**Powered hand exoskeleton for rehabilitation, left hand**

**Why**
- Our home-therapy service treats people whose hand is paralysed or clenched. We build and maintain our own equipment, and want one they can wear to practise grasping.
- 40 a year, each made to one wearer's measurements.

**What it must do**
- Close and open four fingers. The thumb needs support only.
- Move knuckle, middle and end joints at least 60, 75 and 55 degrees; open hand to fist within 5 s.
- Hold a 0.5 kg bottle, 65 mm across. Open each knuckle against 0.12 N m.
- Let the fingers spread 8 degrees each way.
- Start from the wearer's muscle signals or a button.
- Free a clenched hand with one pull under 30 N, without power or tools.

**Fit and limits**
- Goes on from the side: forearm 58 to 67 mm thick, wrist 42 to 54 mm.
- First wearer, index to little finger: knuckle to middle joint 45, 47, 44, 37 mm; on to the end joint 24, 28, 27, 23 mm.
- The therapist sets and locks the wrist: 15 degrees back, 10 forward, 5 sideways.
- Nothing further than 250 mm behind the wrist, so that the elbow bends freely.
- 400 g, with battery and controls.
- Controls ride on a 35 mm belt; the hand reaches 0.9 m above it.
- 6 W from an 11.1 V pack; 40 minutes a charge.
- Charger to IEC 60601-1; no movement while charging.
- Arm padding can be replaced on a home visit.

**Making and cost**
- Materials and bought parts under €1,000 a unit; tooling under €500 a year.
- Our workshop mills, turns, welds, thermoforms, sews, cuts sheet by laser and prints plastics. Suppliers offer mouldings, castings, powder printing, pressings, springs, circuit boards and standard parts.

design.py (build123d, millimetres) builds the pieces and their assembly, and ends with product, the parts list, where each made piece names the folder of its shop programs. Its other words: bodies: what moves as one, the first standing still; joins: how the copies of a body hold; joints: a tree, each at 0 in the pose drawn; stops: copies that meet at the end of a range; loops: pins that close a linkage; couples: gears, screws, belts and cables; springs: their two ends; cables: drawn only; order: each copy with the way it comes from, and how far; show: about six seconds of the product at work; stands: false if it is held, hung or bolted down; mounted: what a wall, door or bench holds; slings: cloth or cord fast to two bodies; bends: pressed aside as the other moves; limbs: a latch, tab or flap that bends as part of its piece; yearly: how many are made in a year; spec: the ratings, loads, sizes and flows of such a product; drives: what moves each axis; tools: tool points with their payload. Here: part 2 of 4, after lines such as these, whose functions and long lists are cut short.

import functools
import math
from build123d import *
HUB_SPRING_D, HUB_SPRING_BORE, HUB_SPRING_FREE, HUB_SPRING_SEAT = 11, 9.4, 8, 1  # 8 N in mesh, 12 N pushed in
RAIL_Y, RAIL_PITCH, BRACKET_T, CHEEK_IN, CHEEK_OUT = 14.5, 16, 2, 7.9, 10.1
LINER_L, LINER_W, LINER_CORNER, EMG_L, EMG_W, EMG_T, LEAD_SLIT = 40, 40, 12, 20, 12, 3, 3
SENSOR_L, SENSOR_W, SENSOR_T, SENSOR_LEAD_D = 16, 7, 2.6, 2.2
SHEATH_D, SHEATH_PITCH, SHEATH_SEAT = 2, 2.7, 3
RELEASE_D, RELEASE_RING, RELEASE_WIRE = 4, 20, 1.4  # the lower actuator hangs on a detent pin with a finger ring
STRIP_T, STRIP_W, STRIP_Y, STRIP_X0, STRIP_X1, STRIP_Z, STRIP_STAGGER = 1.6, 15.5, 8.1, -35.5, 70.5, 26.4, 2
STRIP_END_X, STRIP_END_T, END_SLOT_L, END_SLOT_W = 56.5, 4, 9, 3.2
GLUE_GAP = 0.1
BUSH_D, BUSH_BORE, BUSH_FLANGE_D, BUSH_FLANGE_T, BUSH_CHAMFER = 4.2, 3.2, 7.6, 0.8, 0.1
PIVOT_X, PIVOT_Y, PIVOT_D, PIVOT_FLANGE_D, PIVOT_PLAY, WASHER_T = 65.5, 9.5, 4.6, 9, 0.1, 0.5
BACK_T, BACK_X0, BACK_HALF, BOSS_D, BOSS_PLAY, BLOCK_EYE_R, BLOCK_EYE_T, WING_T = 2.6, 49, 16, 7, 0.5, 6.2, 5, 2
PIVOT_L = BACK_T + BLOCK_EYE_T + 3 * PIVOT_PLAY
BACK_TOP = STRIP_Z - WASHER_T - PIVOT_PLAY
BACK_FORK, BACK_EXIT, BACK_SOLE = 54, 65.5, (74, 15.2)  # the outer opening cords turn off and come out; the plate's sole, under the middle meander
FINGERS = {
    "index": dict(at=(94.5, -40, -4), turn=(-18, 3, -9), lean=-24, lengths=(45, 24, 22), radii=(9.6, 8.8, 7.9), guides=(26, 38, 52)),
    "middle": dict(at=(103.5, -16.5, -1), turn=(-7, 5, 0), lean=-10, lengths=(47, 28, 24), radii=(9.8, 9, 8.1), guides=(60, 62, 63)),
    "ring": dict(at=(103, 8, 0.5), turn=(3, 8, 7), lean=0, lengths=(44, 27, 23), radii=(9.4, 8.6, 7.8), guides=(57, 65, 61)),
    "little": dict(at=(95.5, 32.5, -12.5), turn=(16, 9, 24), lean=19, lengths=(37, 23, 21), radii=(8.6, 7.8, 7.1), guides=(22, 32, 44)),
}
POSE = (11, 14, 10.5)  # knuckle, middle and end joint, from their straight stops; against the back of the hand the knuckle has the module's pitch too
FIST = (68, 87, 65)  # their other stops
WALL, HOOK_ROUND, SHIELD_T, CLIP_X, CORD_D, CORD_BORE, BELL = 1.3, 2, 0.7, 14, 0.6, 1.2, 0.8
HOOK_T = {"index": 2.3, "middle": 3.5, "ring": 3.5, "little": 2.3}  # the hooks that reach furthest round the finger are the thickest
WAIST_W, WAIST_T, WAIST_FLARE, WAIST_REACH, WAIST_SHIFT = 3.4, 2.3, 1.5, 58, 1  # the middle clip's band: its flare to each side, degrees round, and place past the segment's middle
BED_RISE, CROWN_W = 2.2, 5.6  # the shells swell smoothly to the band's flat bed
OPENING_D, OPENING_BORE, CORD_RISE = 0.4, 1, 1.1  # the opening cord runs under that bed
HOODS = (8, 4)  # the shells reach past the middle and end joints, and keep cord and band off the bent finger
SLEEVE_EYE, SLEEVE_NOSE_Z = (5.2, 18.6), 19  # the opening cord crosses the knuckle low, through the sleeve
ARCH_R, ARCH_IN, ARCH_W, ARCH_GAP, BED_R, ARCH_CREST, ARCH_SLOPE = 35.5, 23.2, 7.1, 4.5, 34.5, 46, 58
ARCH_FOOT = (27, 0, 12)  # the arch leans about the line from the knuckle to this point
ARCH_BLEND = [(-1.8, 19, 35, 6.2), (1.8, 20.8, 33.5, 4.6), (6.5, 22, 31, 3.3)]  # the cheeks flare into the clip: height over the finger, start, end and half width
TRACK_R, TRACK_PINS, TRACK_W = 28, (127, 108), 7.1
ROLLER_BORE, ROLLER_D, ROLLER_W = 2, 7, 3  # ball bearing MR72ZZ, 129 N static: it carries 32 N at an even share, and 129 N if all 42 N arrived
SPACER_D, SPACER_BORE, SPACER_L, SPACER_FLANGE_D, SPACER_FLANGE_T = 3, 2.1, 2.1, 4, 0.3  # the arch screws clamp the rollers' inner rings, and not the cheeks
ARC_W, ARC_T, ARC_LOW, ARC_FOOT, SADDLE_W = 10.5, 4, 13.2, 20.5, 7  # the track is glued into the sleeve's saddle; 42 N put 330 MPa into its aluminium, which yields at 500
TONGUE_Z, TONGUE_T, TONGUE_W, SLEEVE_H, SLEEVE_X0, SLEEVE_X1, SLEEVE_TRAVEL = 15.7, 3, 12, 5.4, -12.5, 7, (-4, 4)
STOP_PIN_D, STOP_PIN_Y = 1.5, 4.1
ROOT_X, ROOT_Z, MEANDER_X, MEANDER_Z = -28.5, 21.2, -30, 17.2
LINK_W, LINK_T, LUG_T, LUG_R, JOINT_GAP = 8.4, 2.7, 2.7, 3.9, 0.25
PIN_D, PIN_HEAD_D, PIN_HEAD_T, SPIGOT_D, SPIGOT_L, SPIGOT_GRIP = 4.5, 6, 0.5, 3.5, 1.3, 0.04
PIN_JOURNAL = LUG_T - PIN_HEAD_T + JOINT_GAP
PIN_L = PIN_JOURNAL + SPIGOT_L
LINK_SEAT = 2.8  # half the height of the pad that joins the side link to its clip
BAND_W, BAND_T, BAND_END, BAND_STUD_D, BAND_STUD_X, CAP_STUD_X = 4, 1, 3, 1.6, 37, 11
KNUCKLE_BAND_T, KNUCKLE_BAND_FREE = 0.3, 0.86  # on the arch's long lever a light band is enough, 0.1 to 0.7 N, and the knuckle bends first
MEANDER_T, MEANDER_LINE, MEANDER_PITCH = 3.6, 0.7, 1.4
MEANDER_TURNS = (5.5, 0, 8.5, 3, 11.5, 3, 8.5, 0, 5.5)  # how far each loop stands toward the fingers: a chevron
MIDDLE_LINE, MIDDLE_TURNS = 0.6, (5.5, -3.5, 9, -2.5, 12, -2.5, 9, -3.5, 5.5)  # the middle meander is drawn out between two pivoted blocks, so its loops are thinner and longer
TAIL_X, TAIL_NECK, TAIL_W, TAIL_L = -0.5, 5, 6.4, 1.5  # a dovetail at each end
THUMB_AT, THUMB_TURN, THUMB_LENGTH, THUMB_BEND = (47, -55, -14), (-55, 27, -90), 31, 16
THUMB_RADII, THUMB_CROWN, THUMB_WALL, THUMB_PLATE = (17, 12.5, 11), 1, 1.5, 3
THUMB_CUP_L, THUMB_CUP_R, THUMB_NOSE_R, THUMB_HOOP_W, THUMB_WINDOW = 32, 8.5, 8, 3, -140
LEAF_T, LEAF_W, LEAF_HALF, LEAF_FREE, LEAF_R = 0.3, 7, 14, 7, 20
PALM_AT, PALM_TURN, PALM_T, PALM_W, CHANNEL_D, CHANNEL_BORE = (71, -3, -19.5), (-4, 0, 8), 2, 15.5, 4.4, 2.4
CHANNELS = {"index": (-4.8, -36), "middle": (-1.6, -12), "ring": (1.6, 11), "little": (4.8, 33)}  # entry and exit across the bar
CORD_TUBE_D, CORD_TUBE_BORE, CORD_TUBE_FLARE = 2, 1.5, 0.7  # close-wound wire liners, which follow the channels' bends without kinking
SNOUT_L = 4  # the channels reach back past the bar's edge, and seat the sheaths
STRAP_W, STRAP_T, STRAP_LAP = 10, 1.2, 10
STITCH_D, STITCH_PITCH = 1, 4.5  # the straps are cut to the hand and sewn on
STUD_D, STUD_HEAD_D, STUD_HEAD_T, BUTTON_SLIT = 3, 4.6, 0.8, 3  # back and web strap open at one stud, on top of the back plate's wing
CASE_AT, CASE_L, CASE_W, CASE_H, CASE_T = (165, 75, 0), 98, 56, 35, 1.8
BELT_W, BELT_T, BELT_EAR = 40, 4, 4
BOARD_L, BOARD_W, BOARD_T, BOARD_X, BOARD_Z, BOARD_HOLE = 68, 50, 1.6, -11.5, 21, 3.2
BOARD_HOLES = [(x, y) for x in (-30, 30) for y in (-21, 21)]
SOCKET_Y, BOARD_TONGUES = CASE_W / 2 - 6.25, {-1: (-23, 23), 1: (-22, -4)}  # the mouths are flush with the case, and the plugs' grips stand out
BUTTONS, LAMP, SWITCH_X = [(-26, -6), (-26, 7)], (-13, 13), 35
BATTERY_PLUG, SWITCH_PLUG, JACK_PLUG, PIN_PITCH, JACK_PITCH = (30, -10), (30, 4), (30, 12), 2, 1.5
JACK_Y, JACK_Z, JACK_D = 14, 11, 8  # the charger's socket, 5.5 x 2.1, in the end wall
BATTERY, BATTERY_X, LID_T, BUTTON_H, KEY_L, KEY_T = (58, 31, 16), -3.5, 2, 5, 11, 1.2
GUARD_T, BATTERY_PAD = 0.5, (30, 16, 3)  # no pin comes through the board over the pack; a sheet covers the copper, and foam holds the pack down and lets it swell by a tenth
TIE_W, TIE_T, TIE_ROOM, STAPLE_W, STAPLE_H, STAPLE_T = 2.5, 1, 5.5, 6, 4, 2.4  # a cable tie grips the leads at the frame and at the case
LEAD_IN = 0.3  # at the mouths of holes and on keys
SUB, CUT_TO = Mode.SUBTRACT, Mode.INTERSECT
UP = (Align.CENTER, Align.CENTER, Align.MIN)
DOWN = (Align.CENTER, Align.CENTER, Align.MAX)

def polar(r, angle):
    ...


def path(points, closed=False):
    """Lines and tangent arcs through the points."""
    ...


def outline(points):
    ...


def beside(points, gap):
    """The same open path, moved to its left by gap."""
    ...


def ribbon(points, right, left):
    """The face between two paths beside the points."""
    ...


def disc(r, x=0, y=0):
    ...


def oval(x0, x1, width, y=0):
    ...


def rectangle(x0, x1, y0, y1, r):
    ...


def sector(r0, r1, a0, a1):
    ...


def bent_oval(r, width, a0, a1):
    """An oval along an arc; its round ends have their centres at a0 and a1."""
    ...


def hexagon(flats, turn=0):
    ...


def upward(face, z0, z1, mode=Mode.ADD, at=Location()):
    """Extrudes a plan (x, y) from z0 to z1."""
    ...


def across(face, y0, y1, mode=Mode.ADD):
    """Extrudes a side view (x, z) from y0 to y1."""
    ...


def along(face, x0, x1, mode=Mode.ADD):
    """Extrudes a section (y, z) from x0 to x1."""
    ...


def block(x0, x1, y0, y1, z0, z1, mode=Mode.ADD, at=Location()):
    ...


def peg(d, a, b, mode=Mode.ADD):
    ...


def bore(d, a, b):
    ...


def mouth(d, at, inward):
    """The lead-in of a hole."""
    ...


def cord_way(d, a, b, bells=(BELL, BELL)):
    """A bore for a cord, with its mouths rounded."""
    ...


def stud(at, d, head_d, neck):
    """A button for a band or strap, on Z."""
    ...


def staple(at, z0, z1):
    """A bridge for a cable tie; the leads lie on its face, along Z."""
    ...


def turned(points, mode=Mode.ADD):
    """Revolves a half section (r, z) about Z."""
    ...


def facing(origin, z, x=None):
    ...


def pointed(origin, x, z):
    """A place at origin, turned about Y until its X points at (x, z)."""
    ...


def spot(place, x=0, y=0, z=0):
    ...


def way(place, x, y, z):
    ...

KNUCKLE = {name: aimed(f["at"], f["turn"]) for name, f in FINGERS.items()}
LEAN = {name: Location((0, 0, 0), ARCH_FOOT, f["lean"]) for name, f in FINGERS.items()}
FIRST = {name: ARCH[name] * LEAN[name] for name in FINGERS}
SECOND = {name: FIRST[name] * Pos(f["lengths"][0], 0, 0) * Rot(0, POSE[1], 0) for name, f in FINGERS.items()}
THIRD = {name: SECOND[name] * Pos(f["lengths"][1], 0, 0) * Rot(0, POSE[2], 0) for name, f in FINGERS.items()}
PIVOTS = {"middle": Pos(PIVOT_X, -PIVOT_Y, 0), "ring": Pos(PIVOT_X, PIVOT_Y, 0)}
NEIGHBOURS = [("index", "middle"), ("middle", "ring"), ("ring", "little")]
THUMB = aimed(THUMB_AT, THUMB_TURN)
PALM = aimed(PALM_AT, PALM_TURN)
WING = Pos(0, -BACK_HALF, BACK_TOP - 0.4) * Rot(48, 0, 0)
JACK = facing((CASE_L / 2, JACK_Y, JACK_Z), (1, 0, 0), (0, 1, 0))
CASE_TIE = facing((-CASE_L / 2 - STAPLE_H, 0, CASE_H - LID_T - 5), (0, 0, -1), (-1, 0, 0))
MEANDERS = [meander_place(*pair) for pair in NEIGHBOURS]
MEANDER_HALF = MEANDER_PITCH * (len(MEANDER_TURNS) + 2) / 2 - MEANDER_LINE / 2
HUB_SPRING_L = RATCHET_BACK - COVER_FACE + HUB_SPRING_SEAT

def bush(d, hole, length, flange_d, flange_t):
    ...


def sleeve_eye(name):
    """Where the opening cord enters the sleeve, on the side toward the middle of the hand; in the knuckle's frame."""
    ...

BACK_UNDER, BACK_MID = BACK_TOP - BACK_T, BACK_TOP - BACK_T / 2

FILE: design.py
PIVOT_SEAT, PIVOT_FOOT = BACK_UNDER - PIVOT_PLAY, STRIP_Z - WASHER_T - PIVOT_L


def back_channel(name):
    """The opening cord's way through the back plate: straight on for the middle two, and out at the side for the others."""
    return [(BACK_X0, 0), (STRIP_X1, 0)] if name in PIVOTS else [(BACK_X0, 0), (BACK_FORK, 0, 7), (BACK_EXIT, math.copysign(BACK_HALF, FINGERS[name]["at"][1]))]


def make_back_plate():
    """The mounting piece under the strips' ends. It carries the two middle blocks and the straps, and fans the opening cords out."""
    (sole_x, sole_z), w = BACK_SOLE, PIVOT_Y - BLOCK_EYE_R - 0.5
    with BuildPart() as plate:
        upward(outline([(BACK_X0, -BACK_HALF), (STRIP_X1, -BACK_HALF, 3), (STRIP_X1, BACK_HALF, 3), (STRIP_END_X + 4, BACK_HALF, 3), (BACK_FORK - 1, 3, 3), (BACK_X0, 3, 1)]), BACK_UNDER, BACK_TOP)
        upward(outline([(45, -14.5, 2), (57, -14.5, 2), (62, -5, 3), (62, 0), (BACK_X0, 0), (45, -2.5, 2)]), -WING_T, 0.4, at=WING)
        stud(WING * WING_STUD, STUD_D, STUD_HEAD_D, 2 * STRAP_T + 0.1)
        # sole, bosses and cord ways
        across(outline([(PIVOT_X - 2, BACK_UNDER), (PIVOT_X - 2, sole_z, 3), (sole_x + STRAP_W / 2, sole_z, 0.8), (sole_x + STRAP_W / 2, sole_z + WING_T, 0.8), (STRIP_X1 - 1, sole_z + WING_T, 1.5), (STRIP_X1 - 1, BACK_UNDER)]), -w, w)
        stitch_holes({"edge": SOLE_LAP * Rot(0, 0, 90)})
        for at in PIVOTS.values():
            upward(disc(BOSS_D / 2), PIVOT_FOOT + PIVOT_PLAY, BACK_UNDER, at=at)
            upward(disc(PIVOT_D / 2 + PIVOT_PLAY), PIVOT_FOOT, BACK_TOP, SUB, at)
            mouth(PIVOT_D + 2 * PIVOT_PLAY, spot(at, 0, 0, PIVOT_FOOT + PIVOT_PLAY), (0, 0, 1))
        cord_way(CORD_BORE + 0.2, (BACK_X0, 0, BACK_MID), (STRIP_X1, 0, BACK_MID), (0.5, 0.5))
        for name in ("index", "little"):
            *points, end = back_channel(name)
            line = Pos(0, 0, BACK_MID) * path([*points, tuple(Vector(end) + path(back_channel(name)) % 1)[:2]])
            sweep(Plane(origin=line @ 0, z_dir=line % 0) * disc(OPENING_BORE / 2), line, mode=SUB)
    return plate.part


def dovetail(s, play=0):
    """The meander's key at its end s."""
    return [(TAIL_X + side * s * (w / 2 + play), s * (MEANDER_HALF + y)) for side, w, y in ((1, TAIL_NECK, 0), (1, TAIL_W, TAIL_L + play), (-1, TAIL_W, TAIL_L + play), (-1, TAIL_NECK, 0))]


def meander_plan(turns, width):
    """The spring's two flanks, from one key to the other."""
    n, r, points = len(turns), MEANDER_PITCH / 2, []
    for k, x in enumerate(turns):
        points += [(x, (k - n / 2) * MEANDER_PITCH, r), (x, (k + 1 - n / 2) * MEANDER_PITCH, r)]
    x = TAIL_X - TAIL_NECK / 2 + 1
    line = [(x, -MEANDER_HALF), (x, -n * r, r), *points, (x, n * r, r), (x, MEANDER_HALF)]
    return beside(line, -width / 2) + dovetail(1) + beside(line, width / 2)[::-1] + dovetail(-1)


def make_meander():  # printed flat, so that its loops lie in the layers, then keyed into its two blocks and cured to them with the same resin
    with BuildPart() as spring:
        upward(outline(meander_plan(MEANDER_TURNS, MEANDER_LINE)), 0, MEANDER_T)
    return spring.part


def make_middle_meander():  # printed and keyed in like the outer two
    with BuildPart() as spring:
        upward(outline(meander_plan(MIDDLE_TURNS, MIDDLE_LINE)), 0, MEANDER_T)
    return spring.part


@functools.cache
def knuckle_block(name):
    """The finger's root: a block with the band's post and the tongue that the sleeve slides on."""
    local, z0, z1, keel = KNUCKLE[name].inverse(), TONGUE_Z - TONGUE_T / 2, TONGUE_Z + TONGUE_T / 2, TONGUE_Z - SLEEVE_H / 2
    sockets = [(local * place, 1 if name == right else -1) for place, (left, right) in zip(MEANDERS, NEIGHBOURS) if name in (left, right)]
    chevron = outline([(-4.5, -MEANDER_HALF), (MEANDER_TURNS[0] + 1, -MEANDER_HALF), (max(MEANDER_TURNS) + 3, 0), (MEANDER_TURNS[0] + 1, MEANDER_HALF), (-4.5, MEANDER_HALF)])
    with BuildPart() as root:
        across(outline([(-35, 14), (-21, 14), (-21, z1), (-25, 19), (-29, 19), (-30, ROOT_Z), (-35, ROOT_Z, 2)]), -4, 4)
        upward(outline([(-23, -TONGUE_W / 2, 1.5), (SLEEVE_X1, -TONGUE_W / 2, 3), (SLEEVE_X1, TONGUE_W / 2, 3), (-23, TONGUE_W / 2, 1.5)]), z0, z1)
        across(outline([(-32, 14), (-28, keel), (-20, keel), (SLEEVE_X0 + SLEEVE_TRAVEL[0] - 0.3, z0), (-32, z0)]), -4, 4)  # a keel under the tongue's root
        for z, s in ((z0, -1), (z1, 1)):
            across(outline([(SLEEVE_X1 - 1, z), (SLEEVE_X1, z - s * 0.5), (SLEEVE_X1, z)]), -TONGUE_W, TONGUE_W, SUB)
        upward(oval(-32, ROOT_X + 2.3, 4.6), 18, ROOT_Z)
        for at, s in sockets:
            flank = abs(spot(at.inverse(), MEANDER_X, 0, MEANDER_Z).Y) - 1.5
            upward(rectangle(TAIL_X - TAIL_W / 2 - 1.2, TAIL_X + TAIL_W / 2 + 1.2, *sorted((s * MEANDER_HALF, s * max(flank, MEANDER_HALF + TAIL_L + 1))), 1), -MEANDER_T / 2 - 1, MEANDER_T / 2, at=at)
        if name in PIVOTS:  # the eye that turns on the back plate's boss
            at = local * PIVOTS[name]
            neck = spot(at.inverse(), ROOT_X - BAND_END - 0.5, 0, MEANDER_Z)
            upward(disc(BLOCK_EYE_R), PIVOT_SEAT - BLOCK_EYE_T, PIVOT_SEAT, at=at)
            upward(Rot(0, 0, math.degrees(math.atan2(neck.Y, neck.X))) * outline([(0, -BLOCK_EYE_R), *((math.hypot(neck.X, neck.Y), y, 3) for y in (-4, 4)), (0, BLOCK_EYE_R)]), PIVOT_SEAT - BLOCK_EYE_T, PIVOT_SEAT, at=at)
            block(-10, STRIP_X1 - PIVOT_X + 1.6, -12, 12, PIVOT_SEAT, 35, SUB, at)
            upward(disc((BOSS_D + BOSS_PLAY) / 2), 10, 30, SUB, at)
            mouth(BOSS_D + BOSS_PLAY, spot(at, 0, 0, PIVOT_SEAT), way(at, 0, 0, -1))
            upward(disc(PIVOT_FLANGE_D / 2 + 0.2), 10, PIVOT_SEAT - BLOCK_EYE_T, SUB, at)
        for at, s in sockets:
            upward(outline(dovetail(s, GLUE_GAP)), -MEANDER_T / 2, 8, SUB, at)
            upward(chevron, -MEANDER_T / 2 - 0.3, 8, SUB, at)
        across(Pos(SLEEVE_TRAVEL[0], 0) * disc(ARC_W / 2 + 0.2, *polar(TRACK_R, TRACK_PINS[0])), -ARCH_GAP / 2, ARCH_GAP / 2, SUB)  # room for the track's end
        bore(1.7, (ROOT_X, 0, 14.8), (ROOT_X, 0, ROOT_Z))
        mouth(1.7, (ROOT_X, 0, ROOT_Z), (0, 0, -1))
        pin_slot = STOP_PIN_D + 0.2
        upward(oval(SLEEVE_TRAVEL[0] - pin_slot / 2, SLEEVE_TRAVEL[1] + pin_slot / 2, pin_slot, STOP_PIN_Y), z0, z1, SUB)
        upward(oval(SLEEVE_X1 + SLEEVE_TRAVEL[0] - 1, SLEEVE_X1 + 3, 2), z0, z1, SUB)  # a fork for the opening cord
    return root.part


def make_index_block():
    return knuckle_block("index")


def make_middle_block():
    return knuckle_block("middle")


def make_ring_block():
    return knuckle_block("ring")


def make_little_block():
    return knuckle_block("little")


# ---------------------------------------------------------------- finger modules: each piece about its own joint, X along the bone

TRACK_ENDS = (TRACK_PINS[1] - FIST[0], TRACK_PINS[0])  # the knuckle's stops
SLEEVE_FORK = Vector(SLEEVE_X1 - 2.5, 0, SLEEVE_NOSE_Z)
TRACK_SOLE = [(SLEEVE_X0 - 1, TONGUE_Z + SLEEVE_H / 2), (-3, ARC_FOOT, 6), (14, ARC_FOOT)]


def track_plan():
    """The inner arc, cut flat over tongue and finger, with the foot that stands in the sleeve."""
    tongue = TONGUE_Z + TONGUE_T / 2 + 0.25
    arc = bent_oval(TRACK_R, ARC_W, *TRACK_ENDS) & outline([(-30, tongue), (SLEEVE_X0 - 1.5, tongue), *TRACK_SOLE[:2], (8, ARC_FOOT), (8, ARC_LOW), (40, ARC_LOW), (40, 40), (-30, 40)])
    return (arc.face() + outline([*TRACK_SOLE, (0, TRACK_R)])).face()


def make_knuckle_track():
    """Its centre is the wearer's knuckle. The arch's two rollers run in its slot."""
    with BuildPart() as track:
        upward(track_plan(), 0, ARC_T)
        upward(bent_oval(TRACK_R, TRACK_W, *TRACK_ENDS), 0, ARC_T, SUB)
    return track.part


def make_sleeve():
    """Slides on the tongue, and carries the knuckle track in a saddle."""
    top, crest, gap = TONGUE_Z + SLEEVE_H / 2, ARCH_IN - 0.3, (ARC_T + GLUE_GAP) / 2
    with BuildPart() as sleeve:
        along(outline([(-5.8, top - 0.5), (5.8, top - 0.5), (SADDLE_W / 2, crest), (-SADDLE_W / 2, crest)]), SLEEVE_X0, SLEEVE_X1)
        across(disc(crest - 0.05), -8, 8, CUT_TO)
        along(rectangle(-8, 8, top - SLEEVE_H, top, 2.2), SLEEVE_X0, SLEEVE_X1)
        eyes = [sleeve_eye(name) for name in PIVOTS]  # one on each side, so that it serves any finger
        for eye in eyes:
            peg(2.6, eye, SLEEVE_FORK)
        for eye in eyes:
            cord_way(CORD_BORE, eye, SLEEVE_FORK, (0.4, 0))
        cord_way(CORD_BORE + 0.3, SLEEVE_FORK - Vector(1, 0, 0), (SLEEVE_X1, 0, SLEEVE_NOSE_Z), (0, BELL))
        across(outline([*TRACK_SOLE, (14, 30), (SLEEVE_X0 - 1, 30)]), -gap, gap, SUB)
        block(SLEEVE_X0 - 1, SLEEVE_X1 + 1, -TONGUE_W / 2 - 0.15, TONGUE_W / 2 + 0.15, TONGUE_Z - TONGUE_T / 2 - 0.15, TONGUE_Z + TONGUE_T / 2 + 0.15, SUB)
        bore(STOP_PIN_D, (0, STOP_PIN_Y, 10), (0, STOP_PIN_Y, top - 0.2))
    return sleeve.part


def make_roller_spacer():
    return bush(SPACER_D, SPACER_BORE, SPACER_L, SPACER_FLANGE_D, SPACER_FLANGE_T)


def hook(r, t, x0, x1):
    """The shell's thick part, from the little-finger side round under the finger: it carries the cord guides."""
    return along(disc(r + (WALL + t) / 2 - 0.1, *polar((t - WALL) / 2 + 0.2, -25)) & sector(r - 1, r + 4, -175, 62), x0, x1)


def clip_mouth(angle, top, x0, x1):
    """The opening on the thumb side, from just past the cord guide up to top."""
    along(outline([(0, 0), polar(20, -98 - angle), (-20, top), (0, top)]), x0, x1, SUB)


def bed(r):
    """Height of the band's bed over a shell of that inner radius."""
    return r + BED_RISE


def shell_section(r, wall):
    """Round, with two tangents up to the band's bed."""
    outer, corner = r + wall, Vector(CROWN_W / 2, bed(r))
    y, z = polar(outer, math.degrees(math.atan2(corner.Y, corner.X) - math.acos(outer / corner.length)))
    return Face(Wire([*path([(y, z), (corner.X, corner.Y, 2), (-corner.X, corner.Y, 2), (-y, z)]).edges(), Edge.make_three_point_arc((-y, z), (0, -outer), (y, z))]))


def tapered(r0, r1, x0, x1, x):
    return r0 + (r1 - r0) * (x - x0) / (x1 - x0)


def finger_shell(taper, start, wall=WALL):
    """A length of the finger's shell, still solid."""
    return loft([Plane.YZ.offset(x) * shell_section(tapered(*taper, x), wall) for x in (start, taper[3])], ruled=True)


def crowns(name):
    """Inner radius at start and end, then start and end, of the crowns of first clip, middle clip and cap."""
    (l1, l2, _), (r0, r1, r2) = FINGERS[name]["lengths"], FINGERS[name]["radii"]
    return [(r0, r1, CLIP_X, l1 + HOODS[0]), (r1, r2, HOODS[0], l2 + HOODS[1]), (r2, r2, HOODS[1], CAP_STUD_X + BAND_END)]


def crown_bore(r0, r1, x0, x1):
    return Vector(x0, 0, r0 + CORD_RISE), Vector(x1, 0, r1 + CORD_RISE)


def band_studs(name):
    """The band is buttoned to all three segments, so that each joint has a spring of its own."""
    places = (BAND_STUD_X, (FINGERS[name]["lengths"][1] + HOODS[0]) / 2, CAP_STUD_X)
    return [pointed(Vector(x, 0, bed(tapered(r0, r1, x0, x1, x))), x1, bed(r1)) for x, (r0, r1, x0, x1) in zip(places, crowns(name))]


def band_stud(at, thickness):
    stud(at, BAND_STUD_D, BAND_STUD_D + 1, thickness + 0.1)


def finger_room(taper, more=0):
    end = taper[3] + 1
    return revolve(outline([(0, 0), (end, 0), (end, tapered(*taper, end) + more), (0, tapered(*taper, 0) + more)]), Axis.X, mode=SUB)


def cord_spot(r, angle):
    return polar(r + WALL + 0.3, angle - 90)


def cord_guides(r, angle, x0, x1, bell=0.5):
    for side in (-1, 1):
        y, z = cord_spot(r, side * angle)
        along(disc(1.7, y, z), x0, x1)
        cord_way(CORD_BORE, (x0, y, z), (x1, y, z), (bell, bell))


def guide_spans(name):
    """Radius, angle, start and end of the cord guides on first clip, middle clip and cap."""
    (l1, l2, _), (r0, r1, r2), angles = (FINGERS[name][key] for key in ("lengths", "radii", "guides"))
    waist = l2 / 2 + WAIST_SHIFT
    return [((r0 + r1) / 2, angles[0], l1 - 20, l1 - 12.5), ((r1 + r2) / 2, angles[1], waist - WAIST_W / 2 - 0.4, waist + WAIST_W / 2 + 0.4), (r2, angles[2], 5, 9)]


def lug_y(name):
    """The outer face of the lugs that the side link is pinned to."""
    return FINGERS[name]["radii"][1] - 0.3 + LUG_T


def pin_seat(x, y):
    bore(PIN_D + 0.2, (x, 0, 0), (x, y + 1, 0))
    bore(PIN_HEAD_D + 0.3, (x, 0, 0), (x, y - LUG_T + PIN_HEAD_T + 0.1, 0))


def fist_stop(x, y, toward, angle):
    """A shoulder on the lug, behind the side link, which the link's pad meets in the fist; toward is the way that the link runs."""
    shoulder = [(0, -LINK_SEAT), (LUG_R + 1.3, -LINK_SEAT), (LUG_R + 1.3, -LINK_SEAT - 1.5, 3), polar(8.8, angle - 154)]
    across(Pos(x, 0) * Rot(0, 0, -toward * angle) * outline([(toward * u, *rest) for u, *rest in shoulder]), y - LUG_T, y)


def arch_bed(name):
    """The knuckle band's way over the arch: heel, crest, the turn into the front slope, and the foot on the shell."""
    heel, (r0, r1, x0, x1) = 129, crowns(name)[0]
    x, z = polar(BED_R / math.cos(math.radians(4)), ARCH_CREST - 4)
    fall, taper = math.tan(math.radians(ARCH_SLOPE)), (r0 - r1) / (x1 - x0)
    run = (z - bed(r0) + taper * (x - x0)) / (fall - taper)
    return [polar(BED_R, heel), (*polar(BED_R / math.cos(math.radians(heel - ARCH_CREST) / 2), (heel + ARCH_CREST) / 2), BED_R), (x, z, 12), (x + run, z - run * fall)]


SLOPE_STUD = Pos(arch_bed("index")[2][0], 0, arch_bed("index")[2][1]) * Rot(0, ARCH_SLOPE, 0) * Pos(5.5, 0, 0)


def arch_cheeks(name):
    """Two cheeks that straddle the knuckle track, and their flared foot."""
    r0, way_over = FINGERS[name]["radii"][0], arch_bed(name)
    foot, sole = way_over[-1]
    cheek = Face(Wire([Edge.make_three_point_arc(polar(ARCH_R, ARCH_CREST), polar(ARCH_R, 100), polar(ARCH_R, 134)),
                       Edge.make_three_point_arc(polar(ARCH_R, 134), polar(ARCH_R - 1.5, 137), polar(ARCH_R - 4.5, 138)),
                       *path([polar(ARCH_R - 4.5, 138), (-20, 19.2, 3), polar(ARCH_IN, 124)]).edges(),
                       Edge.make_three_point_arc(polar(ARCH_IN, 124), polar(ARCH_IN, 80), polar(ARCH_IN, 40)),
                       *path([polar(ARCH_IN, 40), (20.5, r0 + 2.4), (20.5, r0 + 0.4), (foot + 3.4, r0 + 0.4), (*polar(ARCH_R + 0.15, ARCH_CREST - 5), 12), polar(ARCH_R, ARCH_CREST)]).edges()]))
    with BuildPart() as part:
        loft([Location((0, 0, 0), ARCH_FOOT, share * FINGERS[name]["lean"]) * Pos(0, 0, r0 + z) * rectangle(x0, x1, -w, w, 2) for share, (z, x0, x1, w) in zip((1, 0.5, 0), ARCH_BLEND)])
        across(cheek, -ARCH_W / 2, ARCH_W / 2)
        across(outline([*way_over, (45, sole - 0.5), (45, 50), (-40, 50), (-40, way_over[0][1])]), -ARCH_GAP / 2, ARCH_GAP / 2, SUB)
        for room in ((bent_oval(TRACK_R, ARC_W + 0.6, TRACK_ENDS[0], 150) & rectangle(-40, 40, ARC_LOW - 0.2, 40, 1)).face(), sector(ARCH_IN, ARCH_R + 1, 129, 150)):
            across(room, -ARCH_GAP / 2, ARCH_GAP / 2, SUB)
        band_stud(SLOPE_STUD, KNUCKLE_BAND_T)
        for pin_angle in TRACK_PINS:
            x, z = polar(TRACK_R, pin_angle)
            bore(SPACER_D + 0.1, (x, -5, z), (x, 5, z))
    return part.part

@functools.cache
def arch(name):
    """The arch on the open clip of the first finger segment."""
    l1, r1, y = FINGERS[name]["lengths"][0], FINGERS[name]["radii"][1], lug_y(name)
    (r, angle, g0, g1), back = guide_spans(name)[0], crowns(name)[0]
    shoulder = max(-5.5, cord_spot(r, angle)[1] + CORD_BORE / 2 + HOOK_ROUND)  # clear of the cord guide's mouth
    with BuildPart() as part:
        finger_shell(back, CLIP_X)
        hook(r, HOOK_T[name], g0, l1 - 8)
        across(outline([(CLIP_X, 15), (CLIP_X, 4.5, 1), (g0, 3.5, 1.5), (g0, -15), (g1, -15), (g1, shoulder, HOOK_ROUND), (l1 - 9, -3.6, 2), (l1 - 3, -3.6), (l1 - 3, 4.8), (back[3], 5.4, 1), (back[3], 15)]), -15, 15, CUT_TO)
        clip_mouth(angle, 4.5, 0, g1)
        clip_mouth(0, 4.5, g1, l1)
        along(outline([(y - LUG_T, 0), (y, 0), (y, LUG_R + 1.5, 2), polar(r1 + WALL - 0.1, 60), polar(r1 - 1, 60)]), l1 - 8, l1)  # the web from lug to crown
        add(LEAN[name].inverse() * arch_cheeks(name))
        block(-BAND_END - 0.2, BAND_END, -ARCH_GAP / 2 + 0.1, ARCH_GAP / 2 - 0.1, 0, 3, SUB, band_studs(name)[0])
        cord_way(OPENING_BORE, *crown_bore(*back), (0.4, 0.4))
        cord_guides(r, angle, g0, g1)
        finger_room(back)
        across(outline([(l1 - 8, -LUG_R), (l1 + LUG_R, -LUG_R, LUG_R), (l1 + LUG_R, LUG_R, LUG_R), (l1 - 8, LUG_R)]), y - LUG_T, y)
        fist_stop(l1, y, 1, FIST[1])
        pin_seat(l1, y)
        band_stud(band_studs(name)[0], BAND_T)
    return part.part


@functools.cache
def middle_clip(name):
    """The open clip of the second segment: a shell on top, a slim waisted band underneath, and the side link that carries both joints."""
    l2, r2, y = FINGERS[name]["lengths"][1], FINGERS[name]["radii"][2], lug_y(name) + JOINT_GAP
    (r, angle, g0, g1), back = guide_spans(name)[1], crowns(name)[1]
    waist, nose, outer = (g0 + g1) / 2, LUG_R + JOINT_GAP, r + WAIST_T
    flank = lambda s, root: [(waist + s * (WAIST_W / 2 + WAIST_FLARE), -outer - 0.5), (waist + s * (WAIST_W / 2 - 0.7), 1.5, 14), (root, outer + 0.5)]
    with BuildPart() as link:
        across(oval(-LINK_W / 2, l2 + LINK_W / 2, LINK_W), y, y + LINK_T)
        fillet(link.edges().group_by(Axis.Y)[-1], 1.3)
    with BuildPart() as under:
        along(sector(r - 1, outer, -100 - max(angle, WAIST_REACH), -5), 0, l2)
        upward(outline(flank(-1, nose + 2.4) + flank(1, l2 - nose - 1.8)[::-1]), -15, 0, CUT_TO)
    with BuildPart() as part:
        finger_shell(back, nose)
        across(outline([(HOODS[0], 15), (HOODS[0], 3.9), (nose + 0.5, LINK_SEAT), (nose + 0.5, 0), (l2 - nose - 0.5, 0), (l2 - nose - 0.5, 4.8, 1), (back[3], 5.4, 0.8), (back[3], 15)]), -15, 15, CUT_TO)
        clip_mouth(0, 4, 0, l2)
        cord_way(OPENING_BORE, *crown_bore(*back), (0.4, 0.4))
        block(nose, l2 - nose, r2 - 0.5, y, -LINK_SEAT, LINK_SEAT)
        add(under.part)
        for side in (-1, 1):  # the cords' way past the band's flared ends
            for x0, x1 in ((0, g0), (g1, l2)):
                along(Pos(*cord_spot(r, side * angle)) * Rot(0, 0, side * angle / 2 - 90) * oval(-0.9, 4, 1.8), x0, x1, SUB)
        cord_guides(r, angle, g0, g1, 0.25)
        finger_room(back)
        add(link.part)
        band_stud(band_studs(name)[1], BAND_T)
        for x in (0, l2):
            bore(SPIGOT_D - SPIGOT_GRIP, (x, y, 0), (x, y + SPIGOT_L + 0.1, 0))
            with Locations(facing((x, y + LINK_T, 0), (0, 1, 0))):
                CounterSinkHole(1.1, 2.25, LINK_T, 90)
    return part.part


@functools.cache
def cap(name):
    """A thimble, open at the nail. The closing cord loops across its pad; the opening cord is knotted in front of its crown."""
    l3, r2, y = FINGERS[name]["lengths"][2], FINGERS[name]["radii"][2], lug_y(name)
    thimble = lambda r, end: Rot(-90, 0, 0) * outline([(0, 0), (end, 0), (end, r, r), (0, r)])
    _, angle, _, x = guide_spans(name)[2]
    with BuildPart() as crown:
        finger_shell(crowns(name)[2], HOODS[1], WALL - 0.3)
    with BuildPart() as shield:  # the raised pad that the cord's loop lies round
        along(sector(r2 + WALL / 2, r2 + WALL + SHIELD_T, -180, 0), 6.5, l3)
        upward(Pos(x - 0.6, 0) * Face(Wire(Edge.make_ellipse(4.2, cord_spot(r2, angle)[0] - 0.9))), -15, 0, CUT_TO)
    with BuildPart() as part:
        revolve(thimble(r2 + WALL, l3), Axis.X)
        add(crown.part)
        across(outline([(HOODS[1], 15), (HOODS[1], 5), (4.6, 4), (4.6, -3), (6.5, -8), (6.5, -15), (l3 + 1, -15), (l3 + 1, 0.2), (l3 - 7.5, 2.2, 1), (l3 - 3.5, r2 + 1), (l3 - 3.5, 15)]), -15, 15, CUT_TO)
        cord_way(OPENING_BORE, *crown_bore(*crowns(name)[2]), (0.4, 0))
        bore(OPENING_BORE + 0.6, crown_bore(*crowns(name)[2])[1], (l3, 0, bed(r2)))  # room for the knot
        across(oval(-LUG_R, 10, 2 * LUG_R), y - LUG_T, y)
        fist_stop(0, y, -1, FIST[2])
        add(shield.part)
        cord_guides(*guide_spans(name)[2])
        revolve(thimble(r2, l3 - WALL), Axis.X, mode=SUB)
        band_stud(band_studs(name)[2], BAND_T)
        pin_seat(0, y)
    return part.part


def side_view(place, x=0, z=0, *radius):
    p = spot(place, x, 0, z)
    return (p.X, p.Z, *radius)


def tape(line, thickness, holes):
    """An elastic tape as it lies stretched: its underside along the line, and holes (place, diameter), the first and last at the line's ends."""
    with BuildPart() as part:
        across(ribbon(line, 0, thickness), -BAND_W / 2, BAND_W / 2)
        block(-BAND_END, 0, -BAND_W / 2, BAND_W / 2, 0, thickness, at=holes[0][0])
        block(0, BAND_END, -BAND_W / 2, BAND_W / 2, 0, thickness, at=holes[-1][0])
        for at, d in holes:
            upward(disc(d / 2 + 0.05), -1, 2, SUB, at)
    return part.part


def knuckle_band_line():
    """In the knuckle's frame: from the root screw over the arch to the stud on its front slope."""
    bent = Rot(0, POSE[0], 0)
    over = [side_view(bent, *p) for p in arch_bed("index")[:-1]]
    (x0, z0), (x1, z1, _) = over[:2]
    heel = (x0 - 0.03 * (x1 - x0), z0 - 0.03 * (z1 - z0), 2)
    return [(ROOT_X, ROOT_Z), (ROOT_X + 3, ROOT_Z, 1.5), heel, *over[1:], side_view(bent * SLOPE_STUD)]


def make_knuckle_band():
    return tape(knuckle_band_line(), KNUCKLE_BAND_T, [(Pos(ROOT_X, 0, ROOT_Z), 2.2), (Rot(0, POSE[0], 0) * SLOPE_STUD, BAND_STUD_D)])


def band_way(name):
    """In the arch's frame: the finger band's underside, over both hoods, and its three studs."""
    places = [FIRST[name].inverse() * segment[name] for segment in (FIRST, SECOND, THIRD)]
    studs = [place * at for place, at in zip(places, band_studs(name))]
    ends = [side_view(place, x, bed(r), 0.5) for place, (r0, r1, x0, x1) in zip(places, crowns(name)) for x, r in ((x0 - 0.3, r0), (x1 + 0.3, r1))]
    return [side_view(studs[0]), *((x, z, r + BAND_T * (k % 2)) for k, (x, z, r) in enumerate(ends[1:-1])), side_view(studs[2])], studs


@functools.cache
def band(name):
    """The elastic tape that draws a limp finger straight, and holds its two outer joints back until the first segment lies on what is grasped."""
    line, studs = band_way(name)
    return tape(line, BAND_T, [(at, BAND_STUD_D) for at in studs])


def make_pivot_pin():  # tapped M2
    r, spigot = PIN_D / 2, SPIGOT_D / 2
    with BuildPart() as pin:
        turned([(1, -PIN_HEAD_T), (PIN_HEAD_D / 2, -PIN_HEAD_T), (PIN_HEAD_D / 2, 0), (r, 0), (r, PIN_JOURNAL), (spigot, PIN_JOURNAL), (spigot, PIN_L - BUSH_CHAMFER), (spigot - BUSH_CHAMFER, PIN_L), (1, PIN_L)])
    return pin.part


def make_index_arch():
    return arch("index")


def make_index_clip():
    return middle_clip("index")


def make_index_cap():
    return cap("index")


def make_index_band():
    return band("index")


def make_middle_arch():
    return arch("middle")


def make_middle_clip():
    return middle_clip("middle")


def make_middle_cap():
    return cap("middle")


def make_middle_band():
    return band("middle")


def make_ring_arch():
    return arch("ring")


def make_ring_clip():
    return middle_clip("ring")


def make_ring_cap():
    return cap("ring")


def make_ring_band():
    return band("ring")


def make_little_arch():
    return arch("little")


def make_little_clip():
    return middle_clip("little")


def make_little_cap():
    return cap("little")


def make_little_band():
    return band("little")


# ---------------------------------------------------------------- thumb and palm

def round_thumb(r, angle):
    """A place on the thumb's shell of outer radius r: Z is outward, Y goes round toward the back of the hand."""
    return Pos(0, 0, THUMB_CROWN - r) * Rot(-angle, 0, 0) * Pos(0, 0, r)


def thumb_shell(r, a0, a1, x0, x1):
    return along(Pos(0, THUMB_CROWN - r) * sector(r - THUMB_WALL, r, 90 - a1, 90 - a0), x0, x1)


def thumb_eyes(r, places):
    for x, angle, length in places:
        at = round_thumb(r, angle)
        peg(3, spot(at, x, 0, 0.5), spot(at, x + length, 0, 0.5))
        bore(CORD_BORE, spot(at, x, 0, 0.7), spot(at, x + length, 0, 0.7))


def leaf_seat(x0, x1):
    along(rectangle(-LEAF_W / 2 - 1.2, LEAF_W / 2 + 1.2, -1.3, THUMB_CROWN, 0.8), x0, x1)


def leaf_slit(x0, x1):
    block(x0, x1, -LEAF_W / 2 - 0.1, LEAF_W / 2 + 0.1, -LEAF_T / 2 - 0.1, LEAF_T / 2 + 0.1, SUB)


# A lap is the place where a strap lies on a piece: its Y runs the way of the tape, and the tape is under its face.
THUMB_LAPS = {"back": Pos(-39.5, 0, 0) * round_thumb(THUMB_RADII[0], 20) * Pos(0, 0, -2.4), "heel": Pos(-29, 0, 0) * round_thumb(THUMB_RADII[0], -48) * Pos(0, 0, -2.4) * Rot(0, 0, 180)}
WING_STUD = Pos(49.5, -9.2, 0.4)
WING_LAPS = {"web": WING_STUD * Rot(0, 180, 0), "back": WING_STUD * Pos(0, 0, STRAP_T) * Rot(0, 0, -90) * Rot(0, 180, 0)}
PALM_LAPS = {"heel": Pos(-15, 21, 0) * Rot(0, 0, -20) * Rot(0, 180, 0), "web": Pos(5.2, -32, 0) * Rot(0, 0, 180) * Rot(0, 180, 0), "edge": Pos(2, 31.5, 0) * Rot(0, 180, 0)}
SOLE_LAP = Pos(BACK_SOLE[0], 0, BACK_SOLE[1]) * Rot(0, 0, 180)


def stitch_holes(laps):
    for lap in laps.values():
        for s in (-1, 1):
            upward(disc(STITCH_D / 2, 0, s * STITCH_PITCH / 2), -0.5, 3, SUB, lap)


def make_thumb_base():
    r = THUMB_RADII[0]
    with BuildPart() as base:
        thumb_shell(r, -88, 56, -46, -LEAF_FREE)
        for at in THUMB_LAPS.values():  # flats for the straps
            block(-STRAP_W / 2, STRAP_W / 2, -STRAP_LAP / 2, STRAP_LAP / 2, 0, 1.5, at=at)
        upward(outline([(-45.5, -7, 4), (-27, -r - 0.5, 12), (-LEAF_FREE, -r - 2), (-LEAF_FREE, r), (-30, r - 1, 10), (-45.5, 10, 3)]), -30, 5, CUT_TO)
        for angle in (-76, 44):
            upward(oval(-23, -10.5, 2), -3, 1, SUB, round_thumb(r, angle))
        thumb_eyes(r, [(-13.5, -60, 3), (-13.5, -45, 3), (-34, -42, 3), (-13.5, 28, 3), (-32, 28, 3)])
        stitch_holes(THUMB_LAPS)
        leaf_seat(-LEAF_HALF - 1.5, -LEAF_FREE)
        leaf_slit(-LEAF_HALF - 0.1, 0)
    return base.part


def make_thumb_link():
    """The clip of the first thumb segment, with the two oval plates that stop the joints at straight."""
    r, z = THUMB_RADII[1], THUMB_CROWN + 0.2
    with BuildPart() as plates:
        upward(oval(-13, 12.5, 11.5), z, z + THUMB_PLATE)
        upward(oval(14, THUMB_LENGTH + 9, 13), z, z + THUMB_PLATE)
        fillet(plates.edges().group_by(Axis.Z)[-1], 1.2)
    with BuildPart() as link:
        thumb_shell(r, -115, 72, 9, 21)
        across(outline([(9, 5), (9, -3), (12, -20), (20, -20), (21, -3), (21, 5)]), -15, 15, CUT_TO)
        thumb_eyes(r, [(13, -104, 5), (13, -72, 5), (13, 58, 5)])
        leaf_seat(LEAF_FREE, THUMB_LENGTH - LEAF_FREE)
        block(LEAF_FREE, THUMB_LENGTH - LEAF_FREE, -3, 3, 0.5, z + 0.5)
        add(plates.part)
        leaf_slit(0, LEAF_HALF + 0.1)
        leaf_slit(THUMB_LENGTH - LEAF_HALF - 0.1, THUMB_LENGTH)
    return link.part


def thumb_cup(inset):
    """A full, blunt thimble. Its crown is thicker than its wall, and holds the leaf."""
    r, top = THUMB_RADII[2], -1.3 if inset else THUMB_CROWN
    with BuildPart() as cup:
        along(rectangle(inset - r, r - inset, THUMB_CROWN - 2 * r + inset, top, THUMB_CUP_R - inset), LEAF_FREE - inset, THUMB_CUP_L - inset)
        fillet(cup.edges().group_by(Axis.X)[-1], THUMB_NOSE_R - inset)
    return cup.part


def make_thumb_tip():
    """A cup round the nail and the thumb's far side; toward the palm a slim hoop leaves the thumb's pad bare."""
    hoop, end = LEAF_FREE + THUMB_HOOP_W, THUMB_CUP_L + 1
    with BuildPart() as tip:
        add(thumb_cup(0))
        add(thumb_cup(THUMB_WALL), mode=SUB)
        upward(outline([(hoop, 20), (hoop, 3.5, 4), (end - 9, 3.5, 12), (end, -1), (end, 20)]), -15, 15, SUB, Pos(0, 0, THUMB_CROWN - THUMB_RADII[2]) * Rot(THUMB_WINDOW, 0, 0))
        across(outline([(0, -2.5), (17.5, -2.5, 2.5), (LEAF_FREE + 2, -15.5, 3), (0, -15.5)]), 0, 15, SUB)
        leaf_slit(0, LEAF_HALF + 0.1)
    return tip.part


LEAF_LINE = [(-LEAF_HALF, 0), (0, 0, LEAF_R), polar(LEAF_HALF, -THUMB_BEND)]


def make_thumb_leaf():
    with BuildPart() as leaf:
        across(ribbon(LEAF_LINE, -LEAF_T / 2, LEAF_T / 2), -LEAF_W / 2, LEAF_W / 2)
    return leaf.part


CHANNEL_Z = -PALM_T - 0.6


def channel_line(name):
    entry, exit = CHANNELS[name]
    near, far, r = (4.6, 11, 6) if abs(exit) > 20 else (4.2, 11.6, 8)
    return [(-0.5, entry), (near, entry, r), (far, exit, r), (PALM_W + 0.6, exit)]


def make_palm_bar():
    """A plate across the palm, with a curled horn and four channels that fan the cords out. A strap at each end holds it against their lift and the sheaths' thrust."""
    with BuildPart() as bar:
        across(ribbon([(-28.5, -4), (-21, 0, 10), (PALM_W, 0)], -PALM_T, 0), -40, 39)
        upward(outline([(PALM_W, 38, 1), (-27, 36, 8), (-27, 17, 8), (-12, 16, 20), (0, 9, 10), (0, -38.5, 6), (PALM_W, -38.5, 1)]), -12, 1, CUT_TO)
        for d, mode in ((CHANNEL_D, Mode.ADD), (CHANNEL_BORE, SUB)):
            for name in CHANNELS:
                line = Pos(0, 0, CHANNEL_Z) * path(channel_line(name))
                sweep(Plane(origin=line @ 0, z_dir=line % 0) * disc(d / 2), line, mode=mode)
        (start, first), (_, last) = channel_line("index")[0], channel_line("little")[0]
        along(oval(first - CHANNEL_D / 2 + 0.1, last + CHANNEL_D / 2 - 0.1, CHANNEL_D - 0.2, CHANNEL_Z), start - SNOUT_L, start)
        for entry, _ in CHANNELS.values():
            bore(CORD_TUBE_BORE, (start - SNOUT_L, entry, CHANNEL_Z), (start, entry, CHANNEL_Z))
            bore(SHEATH_D + GLUE_GAP, (start - SNOUT_L, entry, CHANNEL_Z), (start - SNOUT_L + SHEATH_SEAT, entry, CHANNEL_Z))
        stitch_holes(PALM_LAPS)
    return bar.part


def cord_tube(name):
    """The liner in a channel; its belled end keeps it from being drawn in, and is the cords' rounded way out."""
    line = Pos(0, 0, CHANNEL_Z) * path(channel_line(name))
    r0, r1, flare = CORD_TUBE_BORE / 2, CORD_TUBE_D / 2, CORD_TUBE_FLARE
    with BuildPart() as tube:
        sweep(Plane(origin=line @ 0, z_dir=line % 0) * (disc(r1) - disc(r0)), line)
        add(facing(line @ 1, line % 1) * Solid.revolve(Plane.XZ * outline([(r0, 0), (r1, 0), (r1 + flare, flare), (r0 + flare, flare)]), 360, Axis.Z))
    return tube.part


def stations(line, side, last_side, count, period):
    """Places along a line, Z along it; X starts toward side, and twists, slowly at both ends, until it points toward last_side, give or take period degrees."""
    places = []
    for k in range(count + 1):
        heading = line % (k / count)
        side = (side - heading * side.dot(heading)).normalized()
        places.append(facing(line @ (k / count), heading, side))
    twist = math.degrees(math.atan2(side.cross(last_side).dot(heading), side.dot(last_side)))
    twist = (twist + period / 2) % period - period / 2
    return [place * Rot(0, 0, twist * (1 - math.cos(math.pi * k / count)) / 2) for k, place in enumerate(places)]


def strap(start, end, between, sewn=False):
    """Tape between two laps; the last has a buttonhole, unless it is sewn on too."""
    a, b = spot(start, 0, STRAP_LAP / 2, -STRAP_T / 2), spot(end, 0, -STRAP_LAP / 2, -STRAP_T / 2)
    line = Edge.make_spline([a, *map(Vector, between), b], [way(start, 0, 1, 0), way(end, 0, 1, 0)])
    places = stations(line, way(start, 1, 0, 0), way(end, 1, 0, 0), 12, 180)
    rims = [Edge.make_spline([spot(place, x * STRAP_W / 2, y * STRAP_T / 2) for place in places], [line % 0, line % 1]) for x, y in ((-1, -1), (1, -1), (1, 1), (-1, 1))]
    ends = [Face(Wire.make_polygon([rim @ t for rim in rims])) for t in (0, 1)]
    with BuildPart() as webbing:
        add(Solid(Shell([*ends, *(Face.make_surface_from_curves(rims[k - 1], rim) for k, rim in enumerate(rims))])))
        extrude(ends[0], amount=STRAP_LAP, dir=way(start, 0, -1, 0))
        extrude(ends[1], amount=STRAP_LAP, dir=way(end, 0, 1, 0))
        if not sewn:
            upward(disc(STUD_D / 2 + 0.05), -STRAP_T - 0.1, 0.1, SUB, end)
            block(-0.15, 0.15, -STUD_D / 2 - BUTTON_SLIT, 0, -STRAP_T - 0.1, 0.1, SUB, end)
    return webbing.part


def make_back_strap():
    return strap(THUMB * THUMB_LAPS["back"], WING * WING_LAPS["back"], [])


def make_heel_strap():
    return strap(THUMB * THUMB_LAPS["heel"], PALM * PALM_LAPS["heel"], [(48, -2, -24)], sewn=True)


def make_edge_strap():  # round the hand's edge and under the yoke
    return strap(PALM * PALM_LAPS["edge"], SOLE_LAP, [(75, 41, -15), (73.5, 31, -0.5), (74, 17, 9)], sewn=True)


def make_web_strap():
    return strap(PALM * PALM_LAPS["web"], WING * WING_LAPS["web"], [(68, -48, -7)])


# ---------------------------------------------------------------- controller

def case_plan(inset):
    return rectangle(inset - CASE_L / 2, CASE_L / 2 - inset, inset - CASE_W / 2, CASE_W / 2 - inset, 5 - inset)


def make_controller_case():
    rim, (l, w, _) = CASE_H - LID_T, BATTERY
    with BuildPart() as case:
        upward(case_plan(0), 0, rim)
        chamfer(case.edges().group_by(Axis.Z)[0], 0.5)
        upward(case_plan(CASE_T), CASE_T, rim, SUB)
        upward(Pos(BOARD_X + BATTERY_X, 0) * (rectangle(-l / 2 - 1.6, l / 2 + 1.6, -w / 2 - 1.6, w / 2 + 1.6, 1.5) - rectangle(-l / 2 - 0.3, l / 2 + 0.3, -w / 2 - 0.3, w / 2 + 0.3, 0.3)), CASE_T, 6)
        for x, y in BOARD_HOLES:
            upward(disc(3.6, BOARD_X + x, y), CASE_T, BOARD_Z - GUARD_T)
            upward(disc(1.2, BOARD_X + x, y), BOARD_Z - 11, BOARD_Z, SUB)
        for side, (x0, x1) in BOARD_TONGUES.items():
            block(BOARD_X + x0 - 0.5, BOARD_X + x1 + 0.5, *sorted((side * CASE_W / 2, side * (CASE_W / 2 - CASE_T))), BOARD_Z - 0.4, rim, SUB)
            ear = rectangle(-BELT_W / 2 - BELT_EAR, BELT_W / 2 + BELT_EAR, 0, CASE_W / 2 + BELT_T + BELT_EAR, 3) - case_plan(CASE_T) - oval(-BELT_W / 2, BELT_W / 2, BELT_T, CASE_W / 2 + BELT_T / 2 + 0.2)
            upward(Rot(0, 0, 90 - 90 * side) * ear, 0, BELT_EAR)
        staple(CASE_TIE, -5, rim - 5)
        r = JACK_D / 2 + 0.15  # with a flat gable, which prints without support
        upward((disc(r) + outline([polar(r, 45), (0.35 * r, 1.06 * r), (-0.35 * r, 1.06 * r), polar(r, 135)])).face(), -CASE_T, 0, SUB, JACK)
    return case.part


def make_controller_lid():
    rim = CASE_H - LID_T
    with BuildPart() as lid:
        upward(case_plan(0), rim, CASE_H)
        chamfer(lid.edges().group_by(Axis.Z)[-1], 0.5)
        for x, y in BOARD_HOLES:
            upward(disc(3.6, BOARD_X + x, y), BOARD_Z + BOARD_T, rim)
            upward(disc(1.6, BOARD_X + x, y), BOARD_Z, CASE_H, SUB)
        for side, (x0, x1) in BOARD_TONGUES.items():  # shuts the sockets' notches
            block(BOARD_X + x0 - 0.2, BOARD_X + x1 + 0.2, *sorted((side * CASE_W / 2, side * (CASE_W / 2 - CASE_T))), BOARD_Z + BOARD_T + 5.5, rim)
        for x, y in BUTTONS:  # a tongue with a stem over each button
            slot = outline([(KEY_L, -4.5), (KEY_L, -3.5), (-3.5, -3.5, 1), (-3.5, 3.5, 1), (KEY_L, 3.5), (KEY_L, 4.5), (-4.5, 4.5, 0.5), (-4.5, -4.5, 0.5)])
            upward(Pos(BOARD_X + x, y) * slot, rim, CASE_H, SUB)
            block(BOARD_X + x - 4, BOARD_X + x + KEY_L, y - 4, y + 4, rim, CASE_H - KEY_T, SUB)
            upward(disc(2, BOARD_X + x, y), BOARD_Z + BOARD_T + BUTTON_H + 0.5, CASE_H - KEY_T)
        upward(disc(1.25, BOARD_X + LAMP[0], LAMP[1]), rim, CASE_H, SUB)
        block(SWITCH_X - 6.45, SWITCH_X + 6.45, -9.6, 9.6, rim, CASE_H, SUB)
    return lid.part


def board_plan(inset=0):
    """The board's edge, with a tongue under the sockets on each side."""
    l, w, reach, points = BOARD_L / 2 - inset, BOARD_W / 2 - inset, CASE_W / 2 - inset, []
    for s, (x0, x1) in BOARD_TONGUES.items():
        a, b = (x0 + inset, x1 - inset)[::-s]
        points += [(s * l, s * w, 3 - inset), (a, s * w, 1), (a, s * reach, 1), (b, s * reach, 1), (b, s * w, 1), (-s * l, s * w, 3 - inset)]
    return points


def make_controller_board():
    with BuildPart() as board:
        with BuildSketch():
            add(outline(board_plan()))
            with Locations(*BOARD_HOLES):
                Circle(BOARD_HOLE / 2, mode=SUB)
        extrude(amount=BOARD_T)
    return board.part


def make_battery_guard():
    """A sheet over the whole pack, with an ear on each of the case's bosses; it is cut away under the sockets' pins."""
    l, w, _ = BATTERY
    with BuildPart() as guard:
        with BuildSketch():
            add(rectangle(-BOARD_L / 2, BATTERY_X + l / 2 + 2, -w / 2 - 3.5, w / 2 + 3.5, 1))
            for x, y in BOARD_HOLES:
                add(rectangle(*sorted((math.copysign(24, x), math.copysign(BOARD_L / 2, x))), *sorted((math.copysign(16, y), math.copysign(BOARD_W / 2, y))), 2))
            with Locations(*BOARD_HOLES):
                Circle(BOARD_HOLE / 2, mode=SUB)
        extrude(amount=GUARD_T)
    return guard.part


def make_battery_pad():
    return plain(*BATTERY_PAD, 2)


# ---------------------------------------------------------------- other bought parts

def plain(length, width, height, r=0.5):
    with BuildPart() as part:
        upward(rectangle(-length / 2, length / 2, -width / 2, width / 2, r), 0, height)
    return part.part


def make_battery():
    return plain(*BATTERY, 2)


def make_charging_jack():
    with BuildPart() as jack:
        turned([(0, -13), (3.25, -13), (3.25, -8), (JACK_D / 2, -8), (JACK_D / 2, 0), (5, 0), (5, 2), (2.8, 2), (2.8, -9), (1, -9), (1, 1), (0, 1)])
    return jack.part


def make_rocker_switch():
    with BuildPart() as switch:
        Box(21, 15, 2, align=UP)
        Box(19, 12.7, 11, align=DOWN)
        across(outline([(-8.3, 2), (8.3, 2), (8.3, 5.1), (0, 3.1), (-8.3, 3.1)]), -5, 5)
        for x in (-3.5, 3.5):
            block(x - 0.4, x + 0.4, -2.4, 2.4, -17.1, -11)
    return switch.part


def socket(ways):  # JST PH, side entry: mouth to -y, origin in the middle of its pins
    half = PIN_PITCH * (ways - 1) / 2
    with BuildPart() as part:
        block(-half - 1.95, half + 1.95, -6.25, 1.35, 0, 4.8)
        block(-half - 1.4, half + 1.4, -7, -1.4, 0.5, 4.3, SUB)
        block(1 - half, half - 1, -7, -1.4, 4.2, 5, SUB)
    return part.part


def plug(ways):  # JST PHR
    half = PIN_PITCH * (ways - 1) / 2
    with BuildPart() as part:
        block(-half - 1.42, half + 1.42, -8.2, -1.4, 0.48, 4.32)
        block(-half - 1.9, half + 1.9, -8.2, -6.3, 0.3, 4.6)
        block(1.1 - half, half - 1.1, -6.3, -1.4, 4.28, 4.8)
    return part.part


def make_lead_tie():
    loop = lambda t: outline([(-STAPLE_T - t, -STAPLE_W / 2 - t), (TIE_ROOM + t, -STAPLE_W / 2 - t, 2.4 + t), (TIE_ROOM + t, STAPLE_W / 2 + t, 2.4 + t), (-STAPLE_T - t, STAPLE_W / 2 + t)])
    with BuildPart() as tie:
        upward(loop(TIE_T) - loop(0), -TIE_W / 2, TIE_W / 2)
        upward(rectangle(-2, 2, STAPLE_W / 2 + 0.5, STAPLE_W / 2 + 4, 0.5), -2.2, 2.2)
    return tie.part


def make_hub_spring():
    return washer(HUB_SPRING_BORE, HUB_SPRING_D, HUB_SPRING_L)


def make_release_pin():
    """Z is 0 under the head. A sprung ball stands out of the shank, just past the far cheek."""
    r, grip = RELEASE_D / 2, 2 * CHEEK_OUT
    with BuildPart() as pin:
        turned([(0, -grip - 4), (r - 0.6, -grip - 4), (r, -grip - 3), (r, 0), (r + 1, 0), (r + 1, 5, 1), (0, 5)])
        with Locations((r - 0.5, 0, -grip - 0.7)):
            Sphere(1)
        with Locations(Pos(0, 0, 3 + (RELEASE_RING + RELEASE_WIRE) / 2) * Rot(90, 0, 0)):
            Torus((RELEASE_RING + RELEASE_WIRE) / 2, RELEASE_WIRE / 2)
    return pin.part


def make_release_nut():
    with BuildPart() as part:
        upward(disc(4.5) - disc(2), 0, 4)
        with PolarLocations(4.7, 14):
            Cylinder(0.6, 4, align=UP, mode=SUB)
    return part.part


def roller_ring(hole, outside):
    with BuildPart() as ring:
        upward(disc(outside / 2) - disc(hole / 2), -ROLLER_W / 2, ROLLER_W / 2)
    return ring.part


def make_muscle_sensor():
    with BuildPart() as sensor:
        add(plain(EMG_L, EMG_W, EMG_T - 0.5, 1))
        with Locations((0, 0, EMG_T - 0.5)), GridLocations(7, 0, 3, 1):
            Box(2, 9, 0.5, align=UP)
    return sensor.part


def make_distance_sensor():
    """A slim flat housing on its lead."""
    with BuildPart() as sensor:
        add(plain(SENSOR_L, SENSOR_W, SENSOR_T))
        chamfer(sensor.edges().group_by(Axis.Z)[-1], LEAD_IN)
        for x in (3, 5.5):  # its windows face what the hand reaches for
            bore(1.4, (x, 0, SENSOR_T - 0.2), (x, 0, SENSOR_T))
    return sensor.part


def screw(d, length, head, key=0, cross=0):
    """head: its half section from the shank outward; key: a hexagon socket; cross: a cross recess."""
    top = head[-1][1]
    with BuildPart() as part:
        turned([(0, -length), (d * 0.38, -length), (d / 2, d * 0.12 - length), *head])
        if key:
            upward(hexagon(key), top - 0.45 * d, top, SUB)
        for turn in (0, 90) * bool(cross):
            block(-cross / 2, cross / 2, -0.11 * d, 0.11 * d, top - 0.45 * d, top, SUB, Rot(0, 0, turn))
    return part.part


def cap_screw(d, length):  # ISO 4762
    r = {3: 2.75, 4: 3.5, 5: 4.25}[d]
    return screw(d, length, [(d / 2, 0), (r, 0), (r, d, d / 10), (0, d)], key={3: 2.5, 4: 3, 5: 4}[d])


def button_screw(length):  # ISO 7380 M3
    return screw(3, length, [(1.5, 0), (2.85, 0), (2.85, 0.3), (1.9, 1.65, 2), (0, 1.65)], key=2)


def pan_screw(d, length, head_d, head_h):  # ISO 7045, and the same head on tapping screws
    return screw(d, length, [(d / 2, 0), (head_d / 2, 0), (head_d / 2, head_h, head_h * 0.55), (0, head_h)], cross=d * 1.05)


def cheese_screw(length):  # ISO 1207 M3
    with BuildPart() as part:
        add(screw(3, length, [(1.5, 0), (2.75, 0), (2.75, 2, 0.3), (0, 2)]))
        block(-3, 3, -0.4, 0.4, 1.1, 2, SUB)
    return part.part


def sunk_screw(d, length):  # ISO 10642
    return screw(d, length, [(d / 2, -0.62 * d), (1.12 * d, 0), (0, 0)], key={2: 1.3, 3: 2}[d])


def make_cover_screw():
    return screw(2.5, 10, [(1.25, -1.25), (2.5, 0), (0, 0)], cross=2.6)


def nut(d, flats, height):
    with BuildPart() as part:
        upward(hexagon(flats), 0, height)
        turned([(d / 2, 0), (flats / 2, 0), (flats * 0.6, flats * 0.06), (flats * 0.6, height - flats * 0.06), (flats / 2, height), (d / 2, height)], CUT_TO)
    return part.part


def lock_nut(d, flats, metal, height):  # ISO 10511
    with BuildPart() as part:
        add(nut(d, flats, metal))
        turned([(d / 2, metal), (flats * 0.475, metal), (flats * 0.4, height), (d / 2, height)])
    return part.part


def washer(hole, outside, t):  # ISO 7089
    with BuildPart() as part:
        upward(disc(outside / 2) - disc(hole / 2), 0, t)
    return part.part


def spring_pin(d, length):  # ISO 8752, as it sits in its hole
    r = d / 2 + 0.02
    with BuildPart() as part:
        turned([(r - 0.3, 0), (r - 0.1, 0), (r, 0.25), (r, length - 0.25), (r - 0.1, length), (r - 0.3, length)])
    return part.part
